**Background**

Universities and schools run courses and contests in which a team of small robots searches a paved outdoor arena, picks up tagged cubes and carries them home. They need a four-wheeled research rover with a gripper, ready built, that students only have to program. They order it from a catalogue, several at a time. The maker is a small robotics workshop that builds 100 a year. No piece may need its own mould or die, and one person assembles each rover with hand tools.

**Goals**

- Pick up a 50 mm cube of up to 50 g that stands up to 20 mm off the rover's centre line, carry it at least 20 mm above the ground, and sense that it is held.
- Drive at 0.4 m/s on level paving at nominal battery voltage.
- Turn round inside a 700 mm circle, and cross ridges 10 mm high.
- Run for 2 hours on a charge at an average of 35 W.
- Sense obstacles 2 m away, ahead and up to 20 degrees to either side. See the cubes' tags, and know its own position and heading.
- Bear 2.3 kg of equipment on the chassis, the computer and sensors included.

**Constraints**

- At most 500 mm long with the gripper stretched out and a cube in it, 380 mm wide, 270 mm high and 5.5 kg. At least 30 mm of ground clearance.
- It carries the schools' standard computer: 115 x 111 x 35 mm, 0.5 kg, 15 W, 9 to 19 V, with two M3 holes 95 mm apart underneath.
- The schools' chargers are for three-cell lithium packs, 11.1 V. Charging must need no tools.
- A flat area of 140 x 160 mm on top takes an identity sheet.
- One switch, reachable from outside, cuts all drives.
- Users will lift the rover by its top.
- Dry weather, air up to 40 °C.

# The design

**What the arena asks of the wheels**

I size everything at the 5.5 kg limit: 54 N, or 13.5 N a wheel. The 700 mm turning circle settles the steering. With a 184 mm wheelbase and 30 degrees of lock, steered front wheels put the turning centre 184 / tan 30° = 319 mm from the rear axle's middle, so the outer front corner sweeps a circle of about 1.1 m. Two driven wheels and a castor turn tightly enough, but a 40 mm castor meets a 10 mm ridge at 60 degrees and needs a push of 1.7 times its load. So all four wheels are driven, and the rover turns by running its two sides at different speeds.

The wheels are bought model-truck wheels, 121 x 64 mm, with foam-filled tyres that take the small bumps. There is no suspension.

**Torque and the overhung wheel**

With a friction coefficient of 1, a wheel slips at 13.5 N x 60.5 mm = 0.82 N m. If uneven ground leaves only two wheels loaded, it slips at 1.63 N m. Each wheel has its own 37 mm gearmotor, rated at 1 N m. Two motors with belts would each have to turn two wheels, 1.6 N m in every turn, above that rating. The controller holds each motor to 3 A, which gives 4.4 x 3 / 5.5 = 2.4 N m. The gearbox's short-term limit must be had from its maker.

The hub sits straight on the gearbox shaft. The tyre's middle is 35.5 mm beyond the gearbox boss, so weight and side grip together bend the shaft by 13.5 x (35.5 + 60.5) = 1,300 N mm. Over 19 mm³ at the flat that is about 70 MPa, and twice that on two wheels. Even mild steel yields only at about 235 MPa, but fatigue at the flat is to be worked out for the shaft's real steel. The wear of the gearbox bush is the open question: an outboard bearing would add a bracket to every wheel, but must come if the bush wears out in a loaded run.

**A folded box with the battery between the motors**

The motors lie crosswise, screwed to the side walls, with 147 mm free between the front and rear pairs. The 160 x 50 x 40 mm pack fits there, crosswise and low. On the deck it would take the computer's place and raise 0.64 kg.

The walls carry the wheels' bending, so they are 1.5 mm aluminium 5052, laser-cut, folded and anodised. Tongues on the side brackets key into the end brackets before the corner screws go in. Floor and deck are 3 mm polycarbonate, milled to shape, so no metal edge meets the cables that pass through the deck. The deck has 172 mm between the end brackets, less a 36 mm cable opening, to carry 23 N at mid-span, so the stress is 23 x 168 / 4 / (136 x 3² / 6) = 4.7 MPa.

**Gripper: one servo to lift, one to close**

The wrist axis lies 16 mm ahead of the front wall, 70 mm up. It swings from 25 degrees up to 47 down. The front wall is bevelled at the top, and the raised palm plate passes the bevel with about 1.4 mm to spare; a square corner would be hit.

The hand, 0.12 kg at about 45 mm, and a 50 g cube at 112 mm ask 53 + 55 = 108 N mm of the wrist. A standard servo holds 330 N mm steadily and stalls at 1,000.

A servo for each finger would put another 55 g on the hand. Instead, one crank of 12 mm radius pulls both fingers by short links. At 0.33 N m it gives 27.5 N, shared by two links; arms of 15 mm against 60 mm at the pads leave about 3.4 N a pad. Foam pads with friction of 0.5 then hold 3.4 N against the cube's 0.5 N.

Fully open, the pads stand about 130 mm apart. Fully raised, the hand holds the cube's middle 151 mm up, in front of the middle ranger at 158 mm, which is meant to report whether a cube is there.

**Sensors and the lid**

Three ultrasonic rangers look ahead and 25 degrees to each side. The camera sits above them, tilted 25 degrees down. The motion sensor stands on a tower 90 mm above the motor axes, away from their magnets. Four printed posts carry a polycarbonate lid of 248 x 290 mm, with the identity sheet and the GPS antenna on it.

**Power and cables**

The pack stores 11.1 x 8 = 89 Wh. It feeds the computer directly. At their limits the motors take 12 A, the computer 1.4 A and the servos about 2.2 A, under the 20 A fuse. Four jammed motors without the current limit would take 4 x 5.5 = 22 A at 12 V, so the limit matters. A single one would make 5.5 x 12 = 66 W of heat near the pack and never blow the fuse. As students may upset the firmware, each motor has its own resettable fuse on the carrier board, which works without the firmware. It holds 1.85 A and trips at 3.7 A. So it carries the 0.82 x 5.5 / 4.4 = 1.0 A of a turn, and for a while the 2.0 A of a turn on two wheels, but opens at the 5.5 x 11.1 / 12 = 5.1 A of a jammed motor. It closes again once it has cooled with the power off. Such fuses are slow, so the time to trip is to be tested.

A linear 5 V regulator would burn (12.6 - 5) x 0.2 = 1.5 W next to a plastic boss; a step-down module avoids that. Servo leads (6 V) and ranger leads (5 V) have different plug families, so a ranger can't be put on 6 V.

**Making 100 a year**

Brackets come from the laser and the brake; plates are milled, as a laser chars polycarbonate. Mounts, posts and fingers are printed in PETG, which asks for flat bed faces and heat-set inserts. Dowels place the mounts, so nobody has to measure. Hubs and bushes are turned. Wheels, motors, servos and sensors are bought. No piece needs its own mould or die, and one person can assemble it all with hand tools, a soldering iron and a hand press for the clinch nuts.

**Assembly and service**

1. Screw the motors to the side brackets, join the four brackets and bolt on the wrist.
2. Load the deck with tray, sensor holder and ranger mount on the bench, then fit it and the wiring loom.
3. Add the computer on its stand, the posts, the carrier board, the rangers and the camera.
4. Fit the hand, wheels and lid.
5. Raise the floor last, with the battery strapped to it.

To charge, the supply plug is pulled off the board's rear edge and put on the charger. A wheel comes off with one screw. Changing the pack takes eight floor screws, which I accept because charging doesn't need it.

**Check against the brief**

- Cube 20 mm off centre: met by the opening; the way the fingers drag it to the middle is to be tested.
- Carried clear of the ground: met, 32 mm. Sensing it at close range: to be tested.
- Speed: met, 73 rpm at 11.1 V gives 0.46 m/s unloaded. Rolling resistance of a tenth of the weight would take 0.08 of the 4.1 N m stall torque, and so 2% of the speed.
- Turning circle: met, about 570 mm with a fully gripped cube at full stretch, and 600 mm with one held by its edge.
- 10 mm ridge: the torque is enough, 13.5 N x 33 mm = 0.45 N m. Grip is to be tested.
- Run time: met by a new pack only. Discharged by the usual 80%, it gives 0.8 x 89 / 35 = 2.0 hours, so ageing calls for a larger pack and cradle.
- Obstacles: the rangers are rated to 3 m; gaps between their beams are to be tested. A fully raised cube hides the way ahead, so the rover must drive with it lowered. Camera, GPS and motion sensor are fitted; tag reading is to be tested. Position and heading aren't shown: GPS alone errs by metres, so the error with encoders and compass added must be measured.
- 2.3 kg on the chassis: met, 4.7 MPa in the deck, against about 14 MPa for polycarbonate under lasting load.
- Size: met, 437 mm long with a fully gripped cube (453 mm with one held by its edge, as drawn), 340 wide, 237 high over the antenna. Clearance: met, 38 mm under the screw heads.
- Mass: estimated at 4.3 kg, to be weighed.
- Computer and 11.1 V pack: met, with two screws 95 mm apart and 9.9 to 12.6 V (3.3 to 4.2 V a cell). Charging without tools: met, with an XT60 lead on the charger and the main switch on.
- Identity sheet: met, 164 x 188 mm.
- One switch: met. Its lever stands out behind the lid, but it is a toggle, not an emergency button.
- Lifting by the top: 27 N at each side edge, 62 mm beyond the posts, gives 27 x 62 / (210 x 3² / 6) = 5 MPa in the lid, where the camera's notch narrows it. A post's foot sees 13.5 x 11 / (8.6 x 5² / 6) = 4 MPa. A lid that cracks drops the rover on someone's feet, and acrylic is brittle at its holes, so the lid is made of the deck's 3 mm polycarbonate. That is tougher but bends more: between the posts it sags by 27 x 62 x 166² / (8 x 2,300 x 210 x 3³ / 12) = 5 mm, with 11 mm free over the camera's clip. Polycarbonate yields near 60 MPa, but the notch's corners and the moment that the studs pass into the posts must still be added to these sums. Lifting is to be tested.
- 40 °C: to be tested, above all at the board's mounts and the motors' fuses, which hold less current when warm.

The weak spots are the gearbox bushes under overhung wheels, a current limit that depends on firmware, with only slow fuses behind it, and open motors and electronics that bear no rain.

design.py (build123d, millimetres) builds the pieces and their assembly, and ends with product, the parts list, where each made piece names the folder of its shop programs. Its other words: bodies: what moves as one, the first standing still; joins: how the copies of a body hold; joints: a tree, each at 0 in the pose drawn; after: joints that move first; holds_by: the pair that keeps a setting, or hand, or load; loose: taken away before the rest moves; loops: pins that close a linkage; rolls: how it runs on the floor; cables: drawn only; order: each copy with the way it comes from, and how far; show: about six seconds of the product at work; along: threaded on before the wire is fixed; in_place: wound, tied or threaded where it sits; carries: the load of its use; yearly: how many are made in a year; spec: the ratings, loads, sizes and flows of such a product; drives: what moves each axis; tools: tool points with their payload. Part 1 of 3:

FILE: design.py
"""Four-wheeled swarm foraging rover with a two-servo gripper. x forward, y to its left, z up."""
from math import acos, atan2, cos, degrees, hypot, radians, sin, sqrt, tan

from build123d import *


UP = (Align.CENTER, Align.CENTER, Align.MIN)
DOWN = (Align.CENTER, Align.CENTER, Align.MAX)
CUT = Mode.SUBTRACT
SIDES = (-1, 1)  # right, left
CORNERS = [(end, side) for end in (-1, 1) for side in SIDES]  # rear right, rear left, front right, front left

# ---------------------------------------------------------------- shared sizes
SHEET, BEND_R, PLATE = 1.5, 1.5, 3
M3_CLEAR, M4_CLEAR, CLINCH_HOLE = 3.4, 4.5, 4.2
INSERT_HOLE, INSERT_DEPTH, BOSS_D = 4, 7.5, 9  # M3 heat-set inserts, 6 long
PILOT_D, PILOT_DEPTH = 1.7, 7  # 2.2 thread-forming screws
WALL = 2  # printed walls
WASHER_D, WASHER_T = 7, 0.5  # ISO 7089, M3
DOWEL_D, DOWEL_L, DOWEL_DEPTH = 3, 8, 5.5  # ISO 2338
DOWEL_HOLE, DRILL_POINT = 3.1, 0.3  # dowels are glued into the prints, and free in the plates; a drill's point is 0.3 d long

# ---------------------------------------------------------------- wheels, bought with their tyres glued on
WHEELBASE, TRACK = 184, 276
TYRE_D, TYRE_W, TYRE_WALL = 121, 64, 2.2
AXLE_Z = TYRE_D / 2
LUGS, LUG_H, LUG_W, LUG_FOOT, LUG_SWEEP, LUG_REACH = 22, 3, 5.5, 10, 16, 30
CARCASS_R, SIDEWALL_R = TYRE_D / 2 - LUG_H, 13.5
BEAD_D, BEAD_W = 56, 4  # 2.2 inch bead seat
FOAM_W, FOAM_BORE = 40, 54  # the insert grips the rim
RIM_D, RIM_W, RIM_WALL, RIM_DISH, RIM_DISC, RIM_DRAFT = 63, 56, 2, 23, 2.5, 1
RIM_HOLES, RIM_HOLE_D, RIM_HOLE_CIRCLE, RIM_STEP, RIM_STEP_DEPTH = 8, 4.2, 35, 0.7, 8
HEX_AF, SOCKET_DEPTH, SOCKET_WALL = 12, 6, 1.5  # 12 mm model-car wheel hexagon
RIBS, RIB_W, RIB_H = 4, 1.3, 3
DISC_Z = RIM_W / 2 - RIM_DISH

# ---------------------------------------------------------------- chassis
BOX_L, BOX_W, BOX_H, CLEARANCE = 248, 196, 53, 40
BOX_LOW = CLEARANCE + PLATE
BOX_MID, BOX_TOP = BOX_LOW + BOX_H / 2, BOX_LOW + BOX_H
DECK_Z = BOX_TOP + PLATE
BEVEL, BEVEL_DROP = 30, 9
BEVEL_RUN = BEVEL_DROP / tan(radians(BEVEL))
FLANGE_W, FLANGE_L, FLANGE_HOLE, FLANGE_SCREW_X = 14, 170, 8.5, 78
TAB_H, TAB_PITCH = 29, 14
TONGUE_L, TONGUE_W, TONGUE_SLOT = 5, 5, 5.4  # the side flanges key into the end flanges
GAP_L, RELIEF_W = 92, 1.5  # the lower flange stops short of the pack's leads
END_DEPTH = 38
PLATE_L, PLATE_CORNER = 214, 3
FLANGE_Y = BOX_W / 2 - FLANGE_HOLE
SIDE_SCREWS = [(end * FLANGE_SCREW_X, side * FLANGE_Y) for end, side in CORNERS]

# 37 mm gearmotor, 131:1
GEARBOX_D, GEARBOX_L, CAN_D, CAN_L, CAP_L = 37, 26.5, 34.5, 30.7, 15.4
SHAFT_OFF, SHAFT_D, SHAFT_FLAT, SHAFT_OUT, MOTOR_BOSS_D, MOTOR_BOSS_H, MOTOR_CIRCLE = 7, 6, 5.5, 22, 12, 6, 31
MOTOR_FACE = BOX_W / 2 - SHEET
MOTOR_HOLES = [(MOTOR_CIRCLE / 2 * cos(radians(a)), MOTOR_CIRCLE / 2 * sin(radians(a))) for a in (30, 150, 210, 330)]

# Hub
HUB_Y, HUB_D, HUB_BODY, HUB_NECK_D, HUB_HEX_L, HUB_EDGE, HUB_NOSE = 104, 18, 17, 14, 8, 0.5, 1.5
HUB_L = TRACK / 2 + DISC_Z - RIM_DISC - HUB_Y
HUB_BORE, HUB_PILOT_D, HUB_TAP, HUB_TAP_DRILL, SET_SCREW_AT = 15.5, 5.8, 10, 3.3, 7

# ---------------------------------------------------------------- posts and lid
POST_X, POST_Y, POST_L, POST_W, POST_H, POST_EDGE = 93, 83, 12, 9, 120, 1.5
FOOT_REACH, FOOT_H, FOOT_SCREW = 15, 5, 11
KEY_W, KEY_H = 5, 2.5
STUD_D, STUD_BODY, STUD_L = 5, 6, 7  # M4 heat-set stud
POST_SCREWS = [(end * POST_X, side * (POST_Y - FOOT_SCREW)) for end, side in CORNERS]
LID_Z = DECK_Z + POST_H
LID_TOP = LID_Z + PLATE
LID_L, LID_W, LID_WING_L, LID_BODY_W, NOTCH_W, NOTCH_DEPTH = 248, 290, 214, 184, 75, 38
CARD_L, CARD_W, CARD_T, CARD_X = 164, 188, 0.5, -2
ANTENNA_L, ANTENNA_W, ANTENNA_H, ANTENNA_AT = 50, 37, 15, (-61, 119)

# ---------------------------------------------------------------- battery
BATTERY_X, BATTERY_Y, BATTERY_H = 50, 160, 40
CRADLE_H, CRADLE_PLAY, CRADLE_EAR_X, CRADLE_EAR_Y = 14, 1, 31, 40
CRADLE_EARS = [(end * CRADLE_EAR_X, side * CRADLE_EAR_Y) for end, side in CORNERS]
CRADLE_DOWELS = [(CRADLE_EAR_X, side * 65) for side in SIDES]
BATTERY_Z = BOX_LOW + WALL
STRAP_W, STRAP_T = 20, 1.5
STRAP_X = BATTERY_X / 2 + CRADLE_PLAY + WALL
XT60_W, XT60_T, XT60_PITCH, XT60_L, XT60_SEAM = 15.6, 8, 7.2, 24, 15.5  # XT60 connector
BATTERY_PLUG, SADDLE_L, SADDLE_BAR = (-34, -44, 63), 12, 4
SADDLE_Y = BATTERY_PLUG[1] - (XT60_SEAM + XT60_L) / 2  # the pack's half of the connector is tied to a saddle on the cradle
PACK_LEAD_X, PACK_LEAD_Y, FENCE_ROOM, FENCE_H = -12, -91, 2.2, 27  # the pack's leads turn inside a fence on the cradle

# ---------------------------------------------------------------- computer, stand and switch
PC_L, PC_W, PC_H, PC_CORNER, PC_X, PC_Y = 115, 111, 35, 8, -27.5, 30
PC_SCREW_PITCH, PC_FOOT_D, PC_FOOT_H, PC_FOOT_X, PC_FOOT_Y = 95, 10, 2, 47, 45  # the computer's two M3 holes and four feet
PC_SCREWS = [(PC_X, PC_Y + side * PC_SCREW_PITCH / 2) for side in SIDES]
STAND_H, STAND_TOP = 37, 2.4
PC_Z = DECK_Z + STAND_H
STAND_EAR_W, STAND_EAR_H, STAND_EAR_X = 10, 4, PC_L / 2 + 8
STAND_EARS, STAND_DOWELS = [(-STAND_EAR_X, -13), (STAND_EAR_X, -35), (STAND_EAR_X, 35)], [(-25, 51), (25, -51)]
STAND_SCREWS = [(PC_X + x, PC_Y + y) for x, y in STAND_EARS]  # the rear one into a nut in the bracket, the front ones into inserts in the deck
SLOT_Y, SLOT_W, SLOT_DEPTH, SLOT_MOUTH_W, SLOT_MOUTH_DEPTH = 4, 6, 22, 31, 7  # stepped slot in the stand's rear wall
POD_OUT, POD_W, SWITCH_Y, SWITCH_Z = 19, 38, 45, 117
POD_X = PC_X - PC_L / 2 - POD_OUT
SWITCH_BUSH, SWITCH_PIVOT, SWITCH_LEVER, SWITCH_TILT, SWITCH_TABS = 12, 7.8, 27, 13, (-9.5, 0)
SWITCH_W, SWITCH_WALL, SWITCH_KEY = 17.5, 3.5, 3  # two ribs keep the case from turning
SWITCH_DEPTH, BLADE, RECEPTACLE_L = 20, (0.8, 6.3, 8), 20  # 6.3 mm tabs with push-on receptacles
LEVER_D, LEVER_CAP_D, LEVER_CAP_TIP, LEVER_CAP_AT = 5, 11, 7.2, 7
USB_PORTS = [(-24, -1, 22), (-4, -1, 22), (30, 1, 18), (10, 1, 18)]  # along the computer, its side, height
DC_PORT = (-43, -1, 24)
USB_GRIP, DC_GRIP = 28, 26
USB_SHELL, PINCH = (12, 4.5, 9), 0.04  # USB-A; a socket pinches its plug, and a sleeve what it marks
MINI_SHELL, MINI_GRIP, MINI_SOCKET = (6.8, 3, 6), (10, 7, 22), (7.8, 9, 4)  # USB mini-B

# ---------------------------------------------------------------- carrier board and its tray
BOARD_L, BOARD_W, BOARD_T, BOARD_X, BOARD_Y = 78, 67, 1.6, -37, -61.5
BOARD_CUT_L, BOARD_CUT_W = 22, 18  # corner left free for the fuse holder
TRAY_H, TRAY_WALL_H, TRAY_BOSS_D = 21, 18, 8
BOARD_Z = DECK_Z + TRAY_H
BOARD_TOP = BOARD_Z + BOARD_T
BOARD_HOLES, BOARD_HOLE_D = [(-35, 29.5), (35, 29.5), (-35, 1), (-13, -29.5), (35, -29.5)], 3.2
TRAY_FEET, TRAY_DOWELS = [(-22, 22), (22, 22), (22, -14)], [(-8, 22), (8, -24)]
MOTOR_SOCKETS = [(x, y) for x in (33, 22.5) for y in (-5.7, 12.5)]  # in the order of CORNERS
MOTOR_FUSE, MOTOR_FUSES = (3, 10.2, 15.7), [(12, y) for y in (-20, -8, 4, 16)]  # resettable, one in each motor's lead
SIGNAL_Y, SIGNAL_SOCKETS, RANGER_SOCKETS, IMU_SOCKET_X = 29.5, [-26, -17], [-8, 1, 10], 21  # two servos, three rangers
PC_SOCKET, BOARD_USB_X = (-32.5, -10), 25
SUPPLY_Y, SUPPLY_L, SUPPLY_REACH, SUPPLY_PIN, SUPPLY_NOSE, SUPPLY_GRIP = 15.2, 14.2, 16.35, 2.7, 7.5, 14  # XT60PW at the board's rear edge
SUPPLY_SOCKET = (SUPPLY_REACH - BOARD_L / 2, SUPPLY_Y)
POWER_PLUG_H, SIGNAL_PLUG_H = 17, 15
PH_HEADER, PH_PLUG, PH_OFFSET = (7.9, 4.5, 6), (5.8, 3.6, 8), 0.55  # JST PH, 3 ways; its pins stand off the middle
FUSE_L, FUSE_W, FUSE_BASE, FUSE_CAP, FUSE_X, FUSE_Y, FUSE_LEADS = 19, 16, 16, 14, -64.5, -87, 6
FUSE_PINS = [(FUSE_X + pole * FUSE_LEADS / 2, FUSE_Y + FUSE_W / 2, DECK_Z + 10) for pole in SIDES]  # in, out
FUSE_WAY, MOTOR_WAY = (-60, -68.5, 20, 12), (26, -49, 36, 24)  # deck openings that the plugs pass: x, y, length, width
LOOM_NOTCH_W, MINUS_Y, MINUS_Z = 6, BOARD_Y + SUPPLY_Y - XT60_PITCH / 2, DECK_Z + 5  # open notches that the loom is laid into
MOTOR_CABLE_D, MOTOR_AMPS = 5, 3  # two cores of 0.5 mm2 and four of 0.14; each motor's current limit
MOTOR_RISERS = [(27, -51), (28, -44), (35, -52), (36, -45)]  # where each cable comes up through the deck

# ---------------------------------------------------------------- holder of the IMU and the GPS receiver
HOLDER_X, HOLDER_Y, HOLDER_W = 9, -79.5, 33
TOWER_L, TOWER_H, GPS_BOX_L, GPS_BOX_H = 22, 63, 42, 27
IMU_L, IMU_W, IMU_RECESS, IMU_SCREW, IMU_HEADER = 25.4, 12.7, 3, -9.5, 11
GPS_L, GPS_W, GPS_SEAT, GPS_HOLES, GPS_JACK = 36, 27, 20, [(-14.5, -10), (14.5, 10)], (-12, 5)
MODULE_T = 1.6  # boards of the bought modules
SMA_D, SMA_PITCH, SMA_H, SMA_THREAD, SMA_PLUG_H = 6.35, 0.7, 10, 5, 13  # SMA, 1/4-36
PLINTH_OUT, PLINTH_H = 1.5, 3
HOLDER_FEET, HOLDER_DOWELS = [(6, 8), (56, 8)], [(6, -8), (56, -8)]
IMU_AT = (HOLDER_X + TOWER_L / 2, HOLDER_Y, DECK_Z + TOWER_H - IMU_RECESS)
GPS_AT = (HOLDER_X + TOWER_L + GPS_BOX_L / 2, HOLDER_Y, DECK_Z + GPS_SEAT)

# ---------------------------------------------------------------- rangers and camera
RANGER_L, RANGER_H, RANGER_CAN_D, RANGER_CAN_L, RANGER_PITCH = 46, 21.3, 16, 12, 25.4
RANGER_HOLES = [(-20.3, 8), (20.3, -8)]
RANGER_R, RANGER_Z, SPLAY = 110.5, 158, 25  # the boards' backs stand on a circle about the rover's middle
YAWS = (-SPLAY, 0, SPLAY)
BRIDGE_R, BRIDGE_T, BRIDGE_H, LINTEL_Z, BAND_Z = 105, 6, 70, 32, 48
LEG_IN, LEG_OUT, BAND_OUT = -11.5, 19, 23.5  # along an outer facet
TOE_OUT, TOE_H, TOE_SCREW = 8, 4, (109.3, 3)
BRACE_X, BRACE_Y, BRACE_T, BRACE_H, BRACE_SCREW_X, BRACE_DOWEL_X = 64, 57, 9, 50, 71, 79
TOE_SCREWS = [(TOE_SCREW[0] * cos(radians(SPLAY)) - TOE_SCREW[1] * sin(radians(SPLAY)),
               side * (TOE_SCREW[0] * sin(radians(SPLAY)) + TOE_SCREW[1] * cos(radians(SPLAY)))) for side in SIDES]
MAST_W, MAST_L, MAST_LOW, MAST_TOP, MAST_SCREW_Y, MAST_SCREW_Z = 40, 30, 150, 200, 10, 159
CAM_W, CAM_H, CAM_DEPTH, CAM_TILT, CAM_OUT, CAM_DROP, LENS_Y = 64, 22, 20, 25, 15, 4, -19
CLIP_T, CLIP_LIP_W, CLIP_LIP_H, CLIP_LEG = 8, 18, 29, 12
TIE_W, TIE_T, TIE_X, TIE_BAR = 3.6, 1.2, -13, 7
UNDER_DECK = ([(BOARD_X + x, BOARD_Y + y) for x, y in TRAY_FEET] + [(HOLDER_X + x, HOLDER_Y + y) for x, y in HOLDER_FEET]
              + [(BRACE_SCREW_X, side * BRACE_Y) for side in SIDES])
DECK_DOWELS = ([(BOARD_X + x, BOARD_Y + y) for x, y in TRAY_DOWELS] + [(HOLDER_X + x, HOLDER_Y + y) for x, y in HOLDER_DOWELS]
               + [(BRACE_DOWEL_X, side * BRACE_Y) for side in SIDES] + [(PC_X + x, PC_Y + y) for x, y in STAND_DOWELS])

# ---------------------------------------------------------------- gripper
# Standard hobby servo: ear holes 49.5 by 10 apart, 25-tooth spline
SERVO_L, SERVO_W, SERVO_EARS, SERVO_EAR_T, SERVO_UP, SERVO_DOWN, SERVO_AXIS = 40.4, 20, 54.5, 2.5, 10, 26.7, 10.1
SERVO_HOLE_D, SERVO_HOLE_X, SERVO_HOLE_Y, SPLINE_D, SPLINE_TEETH, SPLINE_LOW, SPLINE_TOP = 4.4, 49.5, 10, 5.9, 25, 11.6, 15.4
SERVO_MID = SERVO_AXIS - SERVO_L / 2
SERVO_HOLES = [(SERVO_MID + a * SERVO_HOLE_X / 2, b * SERVO_HOLE_Y / 2) for a, b in CORNERS]
SERVO_LEAD = (SERVO_AXIS, 0, 4 - SERVO_DOWN)
HORN_TOP, HORN_T, HORN_D, HORN_CIRCLE = 16.6, 3, 20, 14
HORN_HOLES = [(HORN_CIRCLE / 2 * cos(radians(a)), HORN_CIRCLE / 2 * sin(radians(a))) for a in range(45, 360, 90)]

WRIST_X, WRIST_Z, WRIST_TRAVEL = 140, 70, 72
WRIST_PITCH, PICK_PITCH, LOWEST_PITCH = 25, 45, 47  # degrees below level: carrying, picking up, fingertips just off the ground
WRIST_RANGE = [LOWEST_PITCH - WRIST_TRAVEL - WRIST_PITCH, LOWEST_PITCH - WRIST_PITCH]  # raised, it holds the cube before the middle ranger
CHEEK_Y, CHEEK_R, CHEEK_FRONT, CHEEK_LOW, WEB_BACK, WEB_FRONT = 26, 11, 19, 17, -7, 17
HORN_ACCESS = 5.9  # the head of the spline's screw centres the right cheek on its horn
THROAT = (-3, 18)  # the cheeks clear the base's flange when the hand is raised
LEAD_NOTCH_X, LEAD_NOTCH_Y, LEAD_NOTCH_W = -2.5, 16, 8  # in web and palm, for the wrist servo's lead
EAR_Y = HORN_TOP - CHEEK_Y  # seat of the wrist servo's ears
BASE_W, BASE_H, BASE_T, BASE_SCREW_Y, BASE_SCREW_Z = 84, 29, 4, 36, 7
BASE_WALL, BASE_R, BASE_PLAY, BASE_PILLAR, BASE_CHEEK = 3, 20.3, 0.25, 8, 15
BASE_SCREWS = [(side * BASE_SCREW_Y, level * BASE_SCREW_Z) for level, side in CORNERS]
WINDOW_W, WINDOW_H = 40, 21  # the wrist servo passes through the front wall

# The hand's sizes run from the wrist axis: x toward the fingertips, z square to the palm
PALM_Z, PALM_T, PALM_W, PALM_BACK, PALM_FRONT, PALM_CORNER = 27, 5, 60, -9, 57, 6
PALM_TOP = PALM_Z + PALM_T
DIAMOND_X, DIAMOND = 5, 7
DIAMOND_HOLES = [(DIAMOND_X + a * DIAMOND, b * DIAMOND) for a, b in ((-1, 0), (0, -1), (1, 0), (0, 1))]
GRIP_SERVO_X, GRIP_SPACER = 31, 3
GRIP_SERVO_Z = PALM_Z - GRIP_SPACER - SERVO_EAR_T
GRIP_HOLES = [(GRIP_SERVO_X + a * SERVO_HOLE_Y / 2, b * SERVO_HOLE_X / 2) for a, b in CORNERS]
CRANK_AT, CRANK_R, CRANK_D = (GRIP_SERVO_X, SERVO_MID), 12, 15
CRANK_ANGLE, CRANK_SHUT, CRANK_TRAVEL = 108, 135, 90
CRANK_TOP = GRIP_SERVO_Z + HORN_TOP
PIVOT_X, PIVOT_Y, FINGER_ARM, FINGER_T, FINGER_L = 49, 20, 15, 5, 72
FINGER_HUB_R, EYE_R, JAW_Y, TIP_W = 6.5, 4.5, 7.5, 4
PALM_HOLE, PALM_HOLES = 3.2, DIAMOND_HOLES + GRIP_HOLES + [(PIVOT_X, side * PIVOT_Y) for side in SIDES]
PAD_L, PAD_T = 24, 3
LINK_L, LINK_WAIST, PLAY = 22.3, 6, 0.2
FINGER_Z = PALM_TOP + WASHER_T + PLAY  # a washer spreads the bush's clamp over the palm
LINK_Z = {-1: CRANK_TOP + PLAY, 1: CRANK_TOP + SHEET + 2 * PLAY}  # the left link lies over the right one
BUSH_D, BUSH_BORE, BUSH_HEAD_D, BUSH_HEAD, BUSH_EDGE, PIVOT_HOLE = 5, 3.2, 8, 0.8, 0.3, 5.2
SHORT_BUSH, LONG_BUSH, FINGER_BUSH = SHEET + 2 * PLAY, 2 * SHEET + 3 * PLAY, FINGER_T + 2 * PLAY
WRIST_BUSH_Y = CHEEK_Y + (SHEET - LONG_BUSH) / 2  # the left cheek floats 1 each way; the servo locates the hand
CUBE, CUBE_EDGE, CUBE_AT = 50, 4, (117, 53.6)
PICK_DEPTH = 18  # to pick a cube up, the rover drives so much further, until the pads lie beside its middle


def seat(origin, z=(0, 0, 1), x=None):
    """The place of a piece whose z axis points along z."""
    return Plane(origin=origin, z_dir=z, x_dir=x).location


def polar(radius, angle, centre=(0, 0)):
    return centre[0] + radius * cos(radians(angle)), centre[1] + radius * sin(radians(angle))


def dowel_seat():
    """The blind hole for a dowel in a printed foot, with its lead-in."""
    with BuildPart() as hole:
        Cylinder(DOWEL_HOLE / 2, DOWEL_DEPTH, align=UP)
        Cone(DOWEL_HOLE / 2 + 0.4, DOWEL_HOLE / 2, 0.4, align=UP)
        with Locations((0, 0, DOWEL_DEPTH)):
            Cone(DOWEL_HOLE / 2, 0, DRILL_POINT * DOWEL_HOLE, align=UP)
    return hole.part


# ================================================================ chassis
def side_web():
    """Outline of a side bracket between its four bends; the ends follow the end brackets' bevels."""
    x, y = BOX_L / 2 - 2 * SHEET - BEND_R, BOX_H / 2 - SHEET - BEND_R
    low = BOX_H / 2 - BEVEL_DROP + (BOX_L / 2 - x) * tan(radians(BEVEL)) - (SHEET + PLAY) / cos(radians(BEVEL))
    knee = x - (y - low) / tan(radians(BEVEL))
    with BuildSketch() as web:
        Polygon((x, -low), (x, low), (knee, y), (-knee, y), (-x, low), (-x, -low), (-knee, -y), (knee, -y), align=None)
        with Locations((0, -y)):  # between the halves of the lower flange, the wall runs down to the floor
            Rectangle(GAP_L - 2 * RELIEF_W, SHEET + BEND_R, align=(Align.CENTER, Align.MAX))
            with GridLocations(GAP_L - RELIEF_W, 0, 2, 1):
                SlotOverall(3 * RELIEF_W, RELIEF_W, rotation=90, mode=CUT)
        for end in SIDES:
            with Locations((end * WHEELBASE / 2, AXLE_Z - BOX_MID)):
                Circle(MOTOR_BOSS_D / 2 + 0.15, mode=CUT)  # pilots the gearbox's boss
                with Locations([(a, b + SHAFT_OFF) for a, b in MOTOR_HOLES]):
                    Circle(M3_CLEAR / 2, mode=CUT)
    return web.sketch


def tongues():
    """A strip along a side flange, which stands out at both ends."""
    with BuildSketch() as strip:
        Rectangle(FLANGE_L + 2 * TONGUE_L, TONGUE_W)
        chamfer(strip.vertices(), 1)
    return strip.sketch


def make_side_bracket():
    web, strip, rise = side_web(), tongues(), SHEET + BEND_R
    with BuildPart() as bracket:
        flange = Plane.YZ, BOX_H / 2 - rise, FLANGE_L
        tab = Plane.XZ, BOX_L / 2 - SHEET - rise, TAB_H
        for plane, root, length in (flange, tab):
            with BuildSketch(plane):
                with Locations((root, rise)):
                    Circle(rise)
                    Circle(BEND_R, mode=CUT)
                    Rectangle(rise, rise, align=(Align.MIN, Align.MAX), mode=Mode.INTERSECT)
                with Locations((root + BEND_R, rise)):
                    Rectangle(SHEET, FLANGE_W - rise, align=(Align.MIN, Align.MIN))
                mirror(about=Plane.YZ)
            extrude(amount=length / 2, both=True)
        with BuildSketch(*[Plane.XZ.offset(level * (BOX_H - SHEET) / 2) for level in SIDES]):
            with Locations((0, FLANGE_HOLE)):
                add(strip)
        extrude(amount=SHEET / 2, both=True)
        Box(GAP_L, BOX_H, FLANGE_W, align=(Align.CENTER, Align.MAX, Align.MIN), mode=CUT)
        extrude(web, amount=SHEET)
        with BuildSketch(Plane.XZ):
            with Locations([(end * FLANGE_SCREW_X, FLANGE_HOLE) for end in SIDES]):
                Circle(CLINCH_HOLE / 2)
        extrude(amount=BOX_H, both=True, mode=CUT)
        with BuildSketch(Plane.YZ):
            with Locations([(level * TAB_PITCH / 2, FLANGE_HOLE) for level in SIDES]):
                Circle(CLINCH_HOLE / 2)
        extrude(amount=BOX_L, both=True, mode=CUT)
    return bracket.part


def end_channel():
    """The wall lies in XY, outside down; x runs across the rover, y up, z into the chassis."""
    with BuildPart() as bracket:
        with BuildSketch(Plane.YZ):
            for inset, mode in ((0, Mode.ADD), (SHEET, CUT)):
                wall = BOX_H / 2 - BEVEL_DROP - inset * tan(radians(90 - BEVEL) / 2)
                knee = BEVEL_RUN + inset * tan(radians(BEVEL) / 2)
                top = BOX_H / 2 - inset
                with BuildSketch(mode=mode) as channel:
                    Polygon((wall, inset), (top, knee), (top, END_DEPTH), (-top, END_DEPTH), (-top, knee), (-wall, inset), align=None)
                    fillet(channel.vertices().filter_by(lambda v: v.Y < END_DEPTH - 1), BEND_R + SHEET - inset)
        extrude(amount=BOX_W / 2, both=True)
        with BuildSketch():
            with GridLocations(2 * FLANGE_Y, TAB_PITCH, 2, 2):
                Circle(M3_CLEAR / 2)
        extrude(amount=SHEET, mode=CUT)
        with BuildSketch(Plane.XZ):
            with Locations([(y, BOX_L / 2 - x) for x, y in POST_SCREWS[2:]]):
                Circle(CLINCH_HOLE / 2)
            with Locations([(side * FLANGE_Y, END_DEPTH) for side in SIDES]):
                RectangleRounded(TONGUE_SLOT, 2 * TONGUE_L, 0.8)
        extrude(amount=BOX_H, both=True, mode=CUT)
    return bracket.part


def make_rear_bracket():
    plain, (x, y) = end_channel(), STAND_SCREWS[0]
    with BuildPart() as bracket:
        add(plain)
        with BuildSketch(Plane.XZ):
            with Locations((y, BOX_L / 2 + x)):
                Circle(CLINCH_HOLE / 2)
        extrude(amount=-BOX_H, mode=CUT)
    return bracket.part


def make_front_bracket():
    plain = end_channel()
    with BuildPart() as bracket:
        add(plain)
        with BuildSketch():
            with Locations((0, WRIST_Z - BOX_MID)):
                RectangleRounded(WINDOW_W, WINDOW_H, 1)
                with Locations(BASE_SCREWS):
                    Circle(CLINCH_HOLE / 2)
        extrude(amount=SHEET, mode=CUT)
        with BuildSketch(Plane.XZ):
            with Locations([(y, BOX_L / 2 - x) for x, y in TOE_SCREWS]):
                Circle(CLINCH_HOLE / 2)
        extrude(amount=-BOX_H, mode=CUT)
    return bracket.part


def floor_outline():
    with BuildSketch() as outline:
        RectangleRounded(PLATE_L, BOX_W, PLATE_CORNER)
        with Locations(SIDE_SCREWS + POST_SCREWS + CRADLE_EARS):
            Circle(M3_CLEAR / 2, mode=CUT)
        with Locations([(end * (STRAP_X + PLATE / 2), 0) for end in SIDES]):
            SlotOverall(STRAP_W + 4, PLATE, rotation=90, mode=CUT)
    return outline.sketch


def make_floor():
    outline = floor_outline()
    with BuildPart() as floor:
        extrude(outline, amount=PLATE)
        with Locations(CRADLE_DOWELS):
            Hole(DOWEL_HOLE / 2)
    return floor.part


def deck_outline():
    with BuildSketch() as outline:
        RectangleRounded(PLATE_L, BOX_W, PLATE_CORNER)
        with Locations(SIDE_SCREWS + POST_SCREWS + TOE_SCREWS + UNDER_DECK + STAND_SCREWS[:1]):
            Circle(M3_CLEAR / 2, mode=CUT)
        with GridLocations(2 * POST_X, 2 * POST_Y, 2, 2):
            RectangleRounded(POST_L + 2 * PLAY, KEY_W + 2 * PLAY, 0.5, mode=CUT)
        for x, y, length, width in (FUSE_WAY, MOTOR_WAY):
            with Locations((x, y)):
                RectangleRounded(length, width, 3, mode=CUT)
    return outline.sketch


def make_deck():
    outline = deck_outline()
    with BuildPart() as deck:
        extrude(outline, amount=PLATE)
        with Locations(DECK_DOWELS):
            Hole(DOWEL_HOLE / 2)
        with Locations(STAND_SCREWS[1:]):
            Hole(INSERT_HOLE / 2)
    return deck.part


def xt60_section(inset=0):
    """The keyed outline of an XT60 connector, with its minus pole toward -x."""
    with BuildSketch() as section:
        Rectangle(XT60_W - 2 * inset, XT60_T - 2 * inset)
        chamfer(section.vertices().group_by(Axis.X)[0], 2.5 - inset / 2)
    return section.sketch


def make_cradle():
    length, width, saddle = BATTERY_X + 2 * CRADLE_PLAY, BATTERY_Y + 2 * CRADLE_PLAY, BATTERY_PLUG[2] - XT60_W / 2 - BOX_LOW
    dowel, bay = dowel_seat(), PACK_LEAD_X - BATTERY_PLUG[0] + 2 * FENCE_ROOM
    with BuildPart() as cradle:
        with BuildSketch():
            RectangleRounded(length + 2 * WALL, width + 2 * WALL, 5)
        extrude(amount=CRADLE_H)
        with Locations(CRADLE_EARS + CRADLE_DOWELS):
            Box(BOSS_D + 2, BOSS_D, BOSS_D, align=UP)
        with Locations(CRADLE_EARS):
            Hole(INSERT_HOLE / 2, INSERT_DEPTH)
        with Locations(CRADLE_DOWELS):
            add(dowel, mode=CUT)
        with BuildSketch(Plane.XY.offset(WALL)):
            RectangleRounded(length, width, 3)
        extrude(amount=CRADLE_H, mode=CUT)
        chamfer(cradle.faces().sort_by(Axis.Z)[-1].inner_wires()[0].edges(), 0.8)
        for hollow, height in ((False, WALL), (True, FENCE_H)):  # floor and wall of the fence round the pack's leads
            with BuildSketch():
                with Locations(((PACK_LEAD_X + BATTERY_PLUG[0]) / 2, PACK_LEAD_Y - FENCE_ROOM + bay / 2)):
                    RectangleRounded(bay + 2 * WALL, bay + 2 * WALL, 5 + WALL)
                    if hollow:
                        RectangleRounded(bay, bay, 5, mode=CUT)
                Rectangle(BOX_L, width + WALL, mode=CUT)
            extrude(amount=height)
        with Locations((BATTERY_PLUG[0] - XT60_T / 2, SADDLE_Y)):  # saddle, with a tunnel for the tie
            Box(XT60_T, SADDLE_L, saddle, align=(Align.MIN, Align.CENTER, Align.MIN))
            Box(XT60_T + WALL + 1, SADDLE_L, PLATE, align=(Align.MIN, Align.CENTER, Align.MIN))
            with Locations((0, 0, PLATE)):
                Box(XT60_T, TIE_W + 1.4, saddle - SADDLE_BAR - PLATE, align=(Align.MIN, Align.CENTER, Align.MIN), mode=CUT)
        with BuildSketch():
            with GridLocations(0, BATTERY_Y / 2, 1, 2):
                RectangleRounded(BATTERY_X - 20, BATTERY_Y / 2 - 26, 6)
        extrude(amount=WALL, mode=CUT)
    return cradle.part


# ================================================================ wheels
def make_hub():
    body, neck, bore = HUB_D / 2, HUB_NECK_D / 2, SHAFT_D / 2
    pilot, core = HUB_PILOT_D / 2, HUB_TAP_DRILL / 2
    with BuildPart() as hub:
        with BuildSketch(Plane.XZ):
            Polygon((bore + HUB_EDGE, 0), (body - HUB_EDGE, 0), (body, HUB_EDGE), (body, HUB_BODY), (neck, HUB_BODY + body - neck),
                    (neck, HUB_L - HUB_NOSE), (neck - HUB_NOSE, HUB_L), (2.2, HUB_L), (2, HUB_L - 0.2), (2, HUB_L - HUB_TAP), (core, HUB_L - HUB_TAP),
                    (core, HUB_BORE + 1 + (pilot - core) / tan(radians(59))), (pilot, HUB_BORE + 1), (pilot, HUB_BORE), (bore, HUB_BORE),
                    (bore, HUB_EDGE), align=None)
        revolve(axis=Axis.Z)
        with BuildSketch(Plane.XY.offset(HUB_L)):
            Circle(body)
            RegularPolygon(HEX_AF / 2, 6, major_radius=False, mode=CUT)
        extrude(amount=-HUB_HEX_L, mode=CUT)
        with BuildSketch(Plane.XZ):
            with Locations((0, SET_SCREW_AT)):
                Circle(2)  # M4 set screw
        extrude(amount=body, mode=CUT)
    return hub.part


def make_rim():
    half, bead, lip = RIM_W / 2, BEAD_D / 2, RIM_D / 2
    mouth, back, lean = bead - RIM_WALL, DISC_Z - RIM_DISC, tan(radians(RIM_DRAFT))
    with BuildPart() as rim:
        with BuildSketch(Plane.XZ) as section:
            Polygon((0, back), (mouth - (half + back) * lean, back), (mouth, -half), (lip, -half), (lip, RIM_WALL - 0.2 - half), (bead, RIM_WALL - half),
                    (bead, half - RIM_WALL), (lip, half - RIM_WALL + 0.2), (lip, half), (mouth + 1.2, half), (mouth, half - 1.5),
                    (mouth - RIM_STEP_DEPTH * lean, half - RIM_STEP_DEPTH), (mouth - RIM_STEP_DEPTH * lean - RIM_STEP, half - RIM_STEP_DEPTH),
                    (mouth - RIM_DISH * lean - RIM_STEP, DISC_Z), (0, DISC_Z), align=None)
            fillet(section.vertices().filter_by(lambda v: v.X > 1 and back - 0.1 < v.Y < DISC_Z + 0.1), 1)
            fillet(section.vertices().filter_by(lambda v: abs(v.X - bead) < 0.01), 0.5)
        revolve(axis=Axis.Z)
        with BuildSketch(Plane.XY.offset(back)):
            RegularPolygon(HEX_AF / 2 + SOCKET_WALL + 0.2, 6, major_radius=False)
        extrude(amount=-SOCKET_DEPTH, taper=RIM_DRAFT)
        with PolarLocations(0, RIBS):
            with Locations((0, 0, back)):
                Box(mouth + 0.5, RIB_W, RIB_H, align=(Align.MIN, Align.CENTER, Align.MAX))
        with BuildSketch(Plane.XY.offset(back)):
            RegularPolygon(HEX_AF / 2 + 0.1, 6, major_radius=False)
        extrude(amount=-SOCKET_DEPTH, taper=-RIM_DRAFT, mode=CUT)
        roots = rim.edges().filter_by(lambda e: back - SOCKET_DEPTH < e.center().Z < back + 0.01 and hypot(e.center().X, e.center().Y) < mouth)
        fillet(roots.filter_by(lambda e: e.is_interior), 0.5)
        chamfer(rim.faces().filter_by(Plane.XY).sort_by(Axis.Z)[1].inner_wires()[0].edges(), 0.4)
        Hole(M4_CLEAR / 2)
        with PolarLocations(RIM_HOLE_CIRCLE / 2, RIM_HOLES, start_angle=180 / RIM_HOLES):
            Hole(RIM_HOLE_D / 2)
    return rim.part


def tyre_section(inset, bead):
    """All that lies within the carcass, less inset, from the bead seat out; bead is half its width there."""
    centre, shoulder, r = CARCASS_R - SIDEWALL_R, TYRE_W / 2 - SIDEWALL_R, SIDEWALL_R - inset
    heel = centre - sqrt(r ** 2 - (bead - shoulder) ** 2)
    with BuildSketch(Plane.XZ) as section:
        with BuildLine():
            for side in SIDES:
                Line((BEAD_D / 2, side * bead), (heel, side * bead))
                ThreePointArc((heel, side * bead), (centre, side * (shoulder + r)), (centre + r, side * shoulder))
            Line((centre + r, -shoulder), (centre + r, shoulder))
            Line((BEAD_D / 2, -bead), (BEAD_D / 2, bead))
        make_face()
    return section.sketch


def lug_outline(x, width):
    """One arm of a chevron, seen from outside: it starts just past the tyre's middle and sweeps back to the shoulder."""
    with BuildSketch(Plane.YZ.offset(x)) as arm:
        with BuildLine():
            flanks = [ThreePointArc((LUG_SWEEP / 2 + y, -1), (y - 2, TYRE_W / 2 - LUG_SWEEP), (y - LUG_SWEEP / 2, TYRE_W / 2)) for y in (-width / 2, width / 2)]
            for end in (0, 1):
                Line(flanks[0] @ end, flanks[1] @ end)
        make_face()
    return arm.sketch


def make_lug():
    crown, root = TYRE_D / 2, CARCASS_R - SIDEWALL_R
    sections = [lug_outline(root, LUG_FOOT), lug_outline(CARCASS_R - 1.5, LUG_FOOT), lug_outline(crown + 0.2, LUG_W)]
    with BuildPart() as lug:
        loft(sections, ruled=True)
        with BuildSketch(Plane.XZ) as tread:
            with BuildLine():
                ThreePointArc((crown - 1.5, -LUG_REACH + 1), (crown, 0), (crown - 1.5, LUG_REACH - 1))
                Polyline((crown - 1.5, LUG_REACH - 1), (root + 4, LUG_REACH + 0.5), (root + 4, -LUG_REACH - 0.5), (crown - 1.5, -LUG_REACH + 1))
            make_face()
            fillet(tread.vertices().group_by(Axis.X)[-1], 4)
        revolve(axis=Axis.Z, mode=Mode.INTERSECT)
    return lug.part


def make_tread():
    """The tyre's outside as a solid ring."""
    outside, lug = tyre_section(0, RIM_W / 2 - RIM_WALL), make_lug()
    with BuildPart() as tread:
        revolve(outside, axis=Axis.Z)
        with PolarLocations(0, LUGS, start_angle=90 / LUGS):
            add([lug, Rot(0, 0, 180 / LUGS) * lug.mirror(Plane.XY)])
    return tread.part


def make_tyre():
    tread, inside = make_tread(), tyre_section(TYRE_WALL, RIM_W / 2 - RIM_WALL - BEAD_W)
    with BuildPart() as tyre:
        add(tread)
        revolve(inside, axis=Axis.Z, mode=CUT)
    return tyre.part


def make_foam():
    with BuildPart() as foam:
        Cylinder(CARCASS_R - TYRE_WALL, FOAM_W)
        Hole(FOAM_BORE / 2)
    return foam.part


# ================================================================ posts, lid and mounts
def make_post():
    with BuildPart() as post:
        Box(POST_L, POST_W, POST_H, align=UP)
        chamfer(post.edges().filter_by(Axis.Z), POST_EDGE)
        with BuildSketch(Plane.YZ):
            Polygon((0, 0), (0, FOOT_H + POST_W / 2 + 3), (-POST_W / 2 - 3, FOOT_H), (-FOOT_REACH, FOOT_H), (-FOOT_REACH, 0), align=None)
            Rectangle(KEY_W, KEY_H, align=(Align.CENTER, Align.MAX))
        extrude(amount=POST_L / 2, both=True)
        chamfer(post.edges().group_by(Axis.Z)[0], 0.5)
        with Locations((0, -FOOT_SCREW)):
            Hole(M3_CLEAR / 2)
        with Locations((0, 0, POST_H)):
            Hole(STUD_D / 2, INSERT_DEPTH)  # for the lid's stud
    return post.part


def make_lid():
    with BuildPart() as lid:
        with BuildSketch() as outline:
            wing = [(LID_L / 2, LID_BODY_W / 2), (LID_WING_L / 2, LID_W / 2), (-LID_WING_L / 2, LID_W / 2), (-LID_L / 2, LID_BODY_W / 2)]
            Polygon(*wing, *[(-x, -y) for x, y in wing], align=None)
            with Locations((LID_L / 2, 0)):
                Rectangle(2 * NOTCH_DEPTH, NOTCH_W, mode=CUT)
            fillet(outline.vertices(), 2)
            with GridLocations(2 * POST_X, 2 * POST_Y, 2, 2):
                Circle(M4_CLEAR / 2, mode=CUT)
        extrude(amount=PLATE)
    return lid.part


def make_card():
    with BuildPart() as card:
        with BuildSketch():
            RectangleRounded(CARD_L, CARD_W, 1)
        extrude(amount=CARD_T)
    return card.part


def make_stand():
    pod, dowel = (-PC_L / 2 - POD_OUT, SWITCH_Y - PC_Y), dowel_seat()
    with BuildPart() as stand:
        for inset, height, mode in ((0, STAND_H, Mode.ADD), (WALL, STAND_H - STAND_TOP, CUT)):
            with BuildSketch():
                RectangleRounded(PC_L - 2 * inset, PC_W - 2 * inset, PC_CORNER - inset)
                with Locations((pod[0] + inset, pod[1])):
                    RectangleRounded(2 * POD_OUT, POD_W - 2 * inset, 4 - inset, align=(Align.MIN, Align.CENTER))
            extrude(amount=height, mode=mode)
        with BuildSketch():  # the switch's seat
            with Locations((pod[0] + 1, pod[1])):
                Rectangle(SWITCH_WALL + SWITCH_KEY - 1, POD_W - 2 * WALL, align=(Align.MIN, Align.CENTER))
            with Locations((pod[0] + SWITCH_WALL, pod[1])):
                Rectangle(SWITCH_KEY, SWITCH_W + 0.8, align=(Align.MIN, Align.CENTER), mode=CUT)
        extrude(amount=STAND_H)
        with BuildSketch():  # ears, screwed down from above
            for x, y in STAND_EARS:
                SlotCenterPoint((x * (PC_L / 2) / STAND_EAR_X, y), (x, y), STAND_EAR_W)
            Rectangle(PC_L - WALL, PC_W, mode=CUT)
            with Locations(STAND_EARS):
                Circle(M3_CLEAR / 2, mode=CUT)
        extrude(amount=STAND_EAR_H)
        with Locations(STAND_DOWELS):
            Cylinder(TRAY_BOSS_D / 2, STAND_H, align=UP)
            add(dowel, mode=CUT)
        with GridLocations(2 * PC_FOOT_X, 2 * PC_FOOT_Y, 2, 2):  # seats of the computer's feet
            with Locations((0, 0, STAND_H)):
                CounterSinkHole(PC_FOOT_D / 2 + PLAY, PC_FOOT_D / 2 + PLAY + 0.5, STAND_TOP, 90)
        with BuildSketch(Plane.XY.offset(STAND_H)):
            with GridLocations(0, PC_SCREW_PITCH, 1, 2):
                Circle(M3_CLEAR / 2)
            with GridLocations(PC_L / 2 - 10, 0, 2, 1):
                RectangleRounded(PC_L / 2 - 20, PC_W - 36, 6)
        extrude(amount=-STAND_TOP, mode=CUT)
        with BuildSketch(Plane.YZ.offset(pod[0])):
            with Locations((pod[1], SWITCH_Z - DECK_Z)):
                Circle(SWITCH_BUSH / 2 + 0.2)
        extrude(amount=SWITCH_WALL, mode=CUT)
        with BuildSketch(Plane.YZ.offset(-PC_L / 2)):
            with Locations((SLOT_Y - PC_Y, STAND_H)):
                RectangleRounded(SLOT_MOUTH_W, 2 * SLOT_MOUTH_DEPTH, 2)
                SlotOverall(2 * SLOT_DEPTH, SLOT_W, rotation=90)
        extrude(amount=2 * WALL, mode=CUT)
        with Locations((FUSE_PINS[1][0] - PC_X, -PC_W / 2)):
            Box(LOOM_NOTCH_W, 3 * WALL, FUSE_PINS[1][2] - DECK_Z + LOOM_NOTCH_W / 2, align=UP, mode=CUT)  # over the lead from the fuse
    return stand.part


def board_outline(inset=0):
    with BuildSketch() as outline:
        Rectangle(BOARD_L - 2 * inset, BOARD_W - 2 * inset)
        with Locations((-BOARD_L / 2, -BOARD_W / 2)):
            Rectangle(2 * (BOARD_CUT_L + inset), 2 * (BOARD_CUT_W + inset), mode=CUT)
        fillet(outline.vertices(), 2)
    return outline.sketch


def make_tray():
    outside, inside, dowel = board_outline(), board_outline(WALL), dowel_seat()
    with BuildPart() as tray:
        extrude(outside, amount=TRAY_WALL_H)
        extrude(Pos(0, 0, WALL) * inside, amount=TRAY_WALL_H, mode=CUT)
        with Locations(BOARD_HOLES):
            Cylinder(TRAY_BOSS_D / 2 - 0.2, TRAY_H, align=UP)
        with Locations([(x, y, TRAY_H) for x, y in BOARD_HOLES]):
            Hole(INSERT_HOLE / 2, INSERT_DEPTH)
        with Locations(TRAY_FEET):
            Cylinder(BOSS_D / 2, INSERT_DEPTH, align=UP)
            Hole(INSERT_HOLE / 2)
        with Locations(TRAY_DOWELS):
            Cylinder(TRAY_BOSS_D / 2, INSERT_DEPTH, align=UP)
            add(dowel, mode=CUT)
        with BuildSketch():
            with Locations((FUSE_WAY[0] - BOARD_X, FUSE_WAY[1] - BOARD_Y)):
                RectangleRounded(*FUSE_WAY[2:], 3)
        extrude(amount=WALL, mode=CUT)
        with Locations((-BOARD_L / 2, MINUS_Y - BOARD_Y, WALL + 1), (FUSE_PINS[1][0] - BOARD_X, BOARD_W / 2, WALL + 1)):
            Box(LOOM_NOTCH_W, LOOM_NOTCH_W, TRAY_H, align=UP, mode=CUT)  # for the minus lead and the lead to the switch
        with Locations((FUSE_X - BOARD_X, BOARD_CUT_W - BOARD_W / 2, WALL + 2)):
            Box(2 * FUSE_LEADS, 3 * WALL, TRAY_H, align=UP, mode=CUT)  # for the fuse's leads
    return tray.part


def make_board():
    outline = board_outline()
    with BuildPart() as board:
        extrude(outline, amount=BOARD_T)
        with Locations(BOARD_HOLES):
            Hole(BOARD_HOLE_D / 2)
        with Locations(SUPPLY_SOCKET):
            with GridLocations(0, XT60_PITCH, 1, 2):
                Hole(SUPPLY_PIN / 2)
    return board.part


def make_holder():
    gps, dowel = TOWER_L + GPS_BOX_L / 2, dowel_seat()
    with BuildPart() as holder:
        with BuildSketch(Plane.XZ):
            Rectangle(TOWER_L, TOWER_H, align=(Align.MIN, Align.MIN))
            Rectangle(TOWER_L + GPS_BOX_L, GPS_BOX_H, align=(Align.MIN, Align.MIN))
        extrude(amount=HOLDER_W / 2, both=True)
        fillet(holder.edges().filter_by(Axis.Z), 1.5)
        with BuildSketch():
            with Locations(((TOWER_L + GPS_BOX_L) / 2, 0)):
                RectangleRounded(TOWER_L + GPS_BOX_L + 2 * PLINTH_OUT, HOLDER_W + 2 * PLINTH_OUT, 1.5 + PLINTH_OUT)
        extrude(amount=PLINTH_H)
        with Locations((TOWER_L / 2, 0, TOWER_H - IMU_RECESS)):
            Box(IMU_W + 0.6, IMU_L + 0.6, IMU_RECESS, align=UP, mode=CUT)
            with Locations((0, IMU_SCREW)):
                Hole(PILOT_D / 2, PILOT_DEPTH)
        with BuildSketch(Plane.YZ.offset(TOWER_L)):  # recess in the tower's front, with a pointed top that prints free
            Polygon((-8, GPS_BOX_H + 3), (8, GPS_BOX_H + 3), (8, TOWER_H - 16), (0, TOWER_H - 7), (-8, TOWER_H - 16), align=None)
        extrude(amount=-10, mode=CUT)
        with Locations((gps, 0, WALL)):
            Box(GPS_BOX_L - 2 * WALL, HOLDER_W - 2 * WALL, GPS_BOX_H, align=UP, mode=CUT)
        with Locations([(gps + x, y) for x, y in GPS_HOLES]):
            Box(BOSS_D + 1, BOSS_D + 1, GPS_SEAT, align=UP)
            with Locations((0, 0, GPS_SEAT)):
                Hole(PILOT_D / 2, PILOT_DEPTH)
        with Locations((gps, HOLDER_W / 2, GPS_SEAT - 1)):
            Box(13, 3 * WALL, GPS_BOX_H, align=UP, mode=CUT)  # for the receiver's USB plug
        with Locations(HOLDER_FEET):
            Cylinder(BOSS_D / 2, INSERT_DEPTH + 2, align=UP)
            Hole(INSERT_HOLE / 2, INSERT_DEPTH)
        with Locations(HOLDER_DOWELS):
            Cylinder(TRAY_BOSS_D / 2, INSERT_DEPTH, align=UP)
            add(dowel, mode=CUT)
        with BuildSketch(Plane.YZ.offset(TOWER_L + GPS_BOX_L)):
            with Locations((0, 10)):
                Circle(1.5)
        extrude(amount=-WALL, mode=CUT)
    return holder.part

def make_bridge():
    """The ranger mount: three facets on two legs. Its origin is the rover's middle, on the deck."""
    back, joint, dowel = BRIDGE_R - BRIDGE_T, tan(radians(SPLAY) / 2), dowel_seat()
    with BuildPart() as bridge:
        for start, end, low, high in ((-BRIDGE_R * joint, LEG_OUT, LINTEL_Z, BAND_Z), (-BRIDGE_R * joint, BAND_OUT, BAND_Z, BRIDGE_H)):
            with BuildSketch(Plane.XY.offset(low)):
                with Locations(Rot(0, 0, SPLAY)):
                    Polygon((back, -back * joint), (BRIDGE_R, start), (BRIDGE_R, end), (back, end), align=None)
                Polygon((back, 0), (BRIDGE_R, 0), (BRIDGE_R, BRIDGE_R * joint), (back, back * joint), align=None)
            extrude(amount=high - low)
        with BuildSketch(Plane.XZ.rotated((0, 0, SPLAY)).offset(-LEG_IN)):  # leg and toe
            Polygon((back, 0), (BRIDGE_R + TOE_OUT, 0), (BRIDGE_R + TOE_OUT, TOE_H), (BRIDGE_R + 1, TOE_H), (BRIDGE_R, TOE_H + 1),
                    (BRIDGE_R, LINTEL_Z), (back, LINTEL_Z), align=None)
        extrude(amount=LEG_IN - LEG_OUT)
        with BuildSketch():  # brace behind the leg
            edges = [(BRACE_Y - BRACE_T / 2), (BRACE_Y + BRACE_T / 2)]
            meets = [((back + 1 - y * sin(radians(SPLAY))) / cos(radians(SPLAY)), y) for y in edges]
            Polygon((BRACE_X, edges[0]), *meets, (BRACE_X, edges[1]), align=None)
        extrude(amount=BRACE_H)
        with Locations((BRACE_SCREW_X, BRACE_Y)):
            Hole(INSERT_HOLE / 2, INSERT_DEPTH)
        with Locations((BRACE_DOWEL_X, BRACE_Y)):
            add(dowel, mode=CUT)
        with Locations(TOE_SCREWS[1]):
            Hole(M3_CLEAR / 2, TOE_H)
        mirror(about=Plane.XZ)
        for yaw in YAWS:
            with Locations(Rot(0, 0, yaw)):
                with Locations([seat((RANGER_R, y, RANGER_Z - DECK_Z + z), (1, 0, 0)) for y, z in RANGER_HOLES]):
                    Cylinder(2.5, RANGER_R - BRIDGE_R + 1, align=DOWN)
                    Hole(PILOT_D / 2, PILOT_DEPTH)
        with BuildSketch(Plane.YZ.offset(back)):
            with Locations([(side * MAST_SCREW_Y, MAST_SCREW_Z - DECK_Z) for side in SIDES]):
                Circle(M3_CLEAR / 2)
        extrude(amount=BRIDGE_T, mode=CUT)
    return bridge.part


def make_mast():
    """The camera tower. Its origin is the middle of its top front edge."""
    step, low = DECK_Z + BRIDGE_H - MAST_TOP, MAST_LOW - MAST_TOP
    with BuildPart() as mast:
        with BuildSketch(Plane.XZ):
            Polygon((0, 0), (-MAST_L, 0), (-MAST_L, -CLIP_LEG - 2), (-BRIDGE_T - 9, low), (-BRIDGE_T, low), (-BRIDGE_T, step), (0, step), align=None)
            with BuildSketch(mode=CUT) as window:
                Polygon((-BRIDGE_T - 2, -TIE_BAR), (-MAST_L + 7, -TIE_BAR), (-MAST_L + 7, -CLIP_LEG - 2), (-BRIDGE_T - 10, step + 2), (-BRIDGE_T - 2, step + 2), align=None)
                fillet(window.vertices(), 2)
        extrude(amount=MAST_W / 2, both=True)
        with BuildSketch(Plane.YZ.offset(-BRIDGE_T)):
            with Locations([(side * MAST_SCREW_Y, MAST_SCREW_Z - MAST_TOP) for side in SIDES]):
                Circle(INSERT_HOLE / 2)
        extrude(amount=-INSERT_DEPTH, mode=CUT)
    return mast.part


# ================================================================ gripper
def make_wrist_base():
    """A flange and a sleeve that the wrist servo slides into from behind. Its origin is on the wrist axis."""
    wall, room = BOX_L / 2 - WRIST_X, SERVO_W + 2 * BASE_PLAY
    floor, pivot = EAR_Y + SERVO_DOWN + BASE_PLAY, WRIST_BUSH_Y
    with BuildPart() as base:
        with BuildSketch(Plane.XZ.offset(-pivot)):
            with Locations((wall, 0)):
                Rectangle(2 * BASE_R, room + 2 * BASE_WALL, align=(Align.MIN, Align.CENTER))
            with BuildSketch(mode=Mode.INTERSECT):
                Circle(BASE_R)
                Rectangle(2 * BASE_R, 2 * BASE_R, align=(Align.MAX, Align.CENTER))
        extrude(amount=pivot - EAR_Y + SERVO_UP)
        with BuildSketch(Plane.YZ.offset(wall)):
            RectangleRounded(BASE_W, BASE_H, 3)
            with Locations(BASE_SCREWS):
                Circle(M3_CLEAR / 2, mode=CUT)
        extrude(amount=BASE_T)
        with BuildSketch(Plane.XY):
            out = EAR_Y - SPLINE_TOP - 0.5
            Polygon((wall, out), (BASE_R, out), (BASE_R, EAR_Y), (SERVO_AXIS + BASE_PLAY, EAR_Y), (SERVO_AXIS + BASE_PLAY, EAR_Y + BASE_PILLAR),
                    (BASE_R, EAR_Y + BASE_PILLAR), (BASE_R, floor), (wall, floor), align=None)
        extrude(amount=room / 2, both=True, mode=CUT)
        with BuildSketch(Plane.XY):  # the side walls end square, short of the nose
            for y0, y1 in ((EAR_Y - SERVO_UP, EAR_Y), (EAR_Y + BASE_PILLAR, floor)):
                with Locations((BASE_CHEEK, y0)):
                    Rectangle(BASE_R, y1 - y0, align=(Align.MIN, Align.MIN))
        extrude(amount=BASE_H, both=True, mode=CUT)
        with Locations((SERVO_AXIS + BASE_PLAY, floor)):
            Box(BASE_R, BASE_PILLAR, BASE_H, align=(Align.MIN, Align.MAX, Align.CENTER), mode=CUT)  # way for the servo's lead
        with Locations([seat((x, EAR_Y, z), (0, -1, 0)) for x, z in SERVO_HOLES[2:]]):
            Cylinder(INSERT_HOLE / 2, BASE_PILLAR, align=DOWN, mode=CUT)
        with Locations(seat((0, pivot, 0), (0, 1, 0))):
            Cylinder(INSERT_HOLE / 2, pivot - floor, align=DOWN, mode=CUT)
    return base.part


def cheek_outline():
    """A cheek of the wrist bracket, up to its bend."""
    top = PALM_Z - SHEET - BEND_R
    toe = (CHEEK_FRONT, -CHEEK_LOW)
    touch = polar(CHEEK_R, degrees(atan2(toe[1], toe[0]) - acos(CHEEK_R / hypot(*toe))))
    heel = polar(CHEEK_R, degrees(atan2(THROAT[1], THROAT[0]) + acos(CHEEK_R / hypot(*THROAT))))
    with BuildSketch() as cheek:
        Circle(CHEEK_R)
        Polygon(heel, touch, toe, (CHEEK_FRONT, top - 10), (WEB_FRONT, top - 5), (WEB_FRONT, top), (WEB_BACK, top), THROAT, align=None)
        fillet(cheek.vertices().group_by(Axis.X)[-1], 4)
        fillet(cheek.vertices().sort_by_distance(THROAT)[0], 2)
    return cheek.sketch


def lead_notch():
    with BuildSketch() as notch:
        with Locations((LEAD_NOTCH_X, LEAD_NOTCH_Y)):
            RectangleRounded(2 * LEAD_NOTCH_W, LEAD_NOTCH_W, 2, align=(Align.MAX, Align.CENTER))
    return notch.sketch


def make_wrist_bracket():
    cheek, notch, rise = cheek_outline(), lead_notch(), SHEET + BEND_R
    with BuildPart() as bracket:
        with BuildSketch(Plane.YZ.offset(WEB_BACK)):
            with Locations((0, PALM_Z - 2 * rise)):
                RectangleRounded(2 * (CHEEK_Y + SHEET), 4 * rise, rise)
                RectangleRounded(2 * CHEEK_Y, 4 * rise - 2 * SHEET, BEND_R, mode=CUT)
            with Locations((0, PALM_Z - rise)):
                Rectangle(PALM_W, PALM_Z, align=(Align.CENTER, Align.MAX), mode=CUT)
        extrude(amount=WEB_FRONT - WEB_BACK)
        extrude(notch, amount=PALM_Z, mode=CUT)
        with BuildSketch(Plane.XZ.offset(CHEEK_Y)):  # right cheek, on the horn
            add(cheek)
            Circle(HORN_ACCESS / 2, mode=CUT)
            with Locations(HORN_HOLES):
                Circle(M3_CLEAR / 2, mode=CUT)
        extrude(amount=SHEET)
        with BuildSketch(Plane.XZ.offset(-CHEEK_Y)):  # left cheek, on the bush
            add(cheek)
            Circle(PIVOT_HOLE / 2, mode=CUT)
        extrude(amount=-SHEET)
        with Locations([(x, y, PALM_Z) for x, y in DIAMOND_HOLES]):
            Hole(CLINCH_HOLE / 2, SHEET)
    return bracket.part


def palm_outline():
    notch = lead_notch()
    with BuildSketch() as outline:
        with Locations((PALM_BACK, 0)):
            RectangleRounded(PALM_FRONT - PALM_BACK, PALM_W, PALM_CORNER, align=(Align.MIN, Align.CENTER))
        with Locations((GRIP_SERVO_X, 0)):
            RectangleRounded(SERVO_W + 0.5, SERVO_L + 0.5, 1, mode=CUT)
        add(notch, mode=CUT)
    return outline.sketch


def make_palm():
    outline = palm_outline()
    with BuildPart() as palm:
        extrude(outline, amount=PALM_T)
        with Locations(PALM_HOLES):
            Hole(PALM_HOLE / 2)
    return palm.part


def make_finger(side):
    """A bell crank about its pivot, drawn as the left finger: the jaw points along x, the link's arm inward."""
    heel, seat_z = FINGER_L - PAD_L, LINK_Z[side] - PLAY - FINGER_Z
    with BuildPart() as finger:
        with BuildSketch() as outline:
            with BuildLine():
                start, root = polar(FINGER_HUB_R, 115), (EYE_R, -FINGER_ARM / 2)
                ThreePointArc(start, (0.55 * FINGER_L, 17.5), (FINGER_L, JAW_Y + TIP_W))
                Polyline((FINGER_L, JAW_Y + TIP_W), (FINGER_L, JAW_Y), (heel, JAW_Y))
                ThreePointArc((heel, JAW_Y), (heel / 2, 5.5), root)
                Line(root, start)
            make_face()
            Circle(FINGER_HUB_R)
            with Locations((0, -FINGER_ARM / 2)):
                SlotCenterToCenter(FINGER_ARM, 2 * EYE_R, rotation=90)
            fillet(outline.vertices().group_by(Axis.X)[-1].sort_by(Axis.Y)[-1], 3)
        extrude(amount=FINGER_T)
        with Locations((0, -FINGER_ARM)):
            Cylinder(EYE_R - 0.5, seat_z, align=UP)
            Hole(INSERT_HOLE / 2)
        Hole(PIVOT_HOLE / 2)
        chamfer(finger.edges().filter_by(GeomType.CIRCLE).filter_by(lambda e: abs(e.radius - PIVOT_HOLE / 2) < 0.01), 0.3)
        if side < 0:
            mirror(about=Plane.XZ, mode=Mode.REPLACE)
    return finger.part


def make_left_finger():
    return make_finger(1)


def make_right_finger():
    return make_finger(-1)


def make_pad():
    with BuildPart() as pad:
        with BuildSketch():
            RectangleRounded(PAD_L, FINGER_T, 0.5)
        extrude(amount=PAD_T)
    return pad.part


def make_link():
    with BuildPart() as link:
        with BuildSketch() as outline:
            Rectangle(LINK_L, LINK_WAIST, align=(Align.MIN, Align.CENTER))
            with Locations((0, 0), (LINK_L, 0)):
                Circle(EYE_R)
            fillet(outline.vertices().filter_by(lambda v: abs(abs(v.Y) - LINK_WAIST / 2) < 0.01), 3)
            with Locations((0, 0), (LINK_L, 0)):
                Circle(PIVOT_HOLE / 2, mode=CUT)
        extrude(amount=SHEET)
    return link.part


def make_bush(length):
    """A headed pivot bush; its screw clamps it, and the link turns round it."""
    bore, body, head = BUSH_BORE / 2, BUSH_D / 2, BUSH_HEAD_D / 2
    with BuildPart() as bush:
        with BuildSketch(Plane.XZ):
            Polygon((bore, 0), (body - BUSH_EDGE, 0), (body, BUSH_EDGE), (body, length), (head, length), (head, length + BUSH_HEAD),
                    (bore, length + BUSH_HEAD), align=None)
        revolve(axis=Axis.Z)
    return bush.part


def make_short_bush():
    return make_bush(SHORT_BUSH)


def make_long_bush():
    return make_bush(LONG_BUSH)


def make_finger_bush():
    return make_bush(FINGER_BUSH)
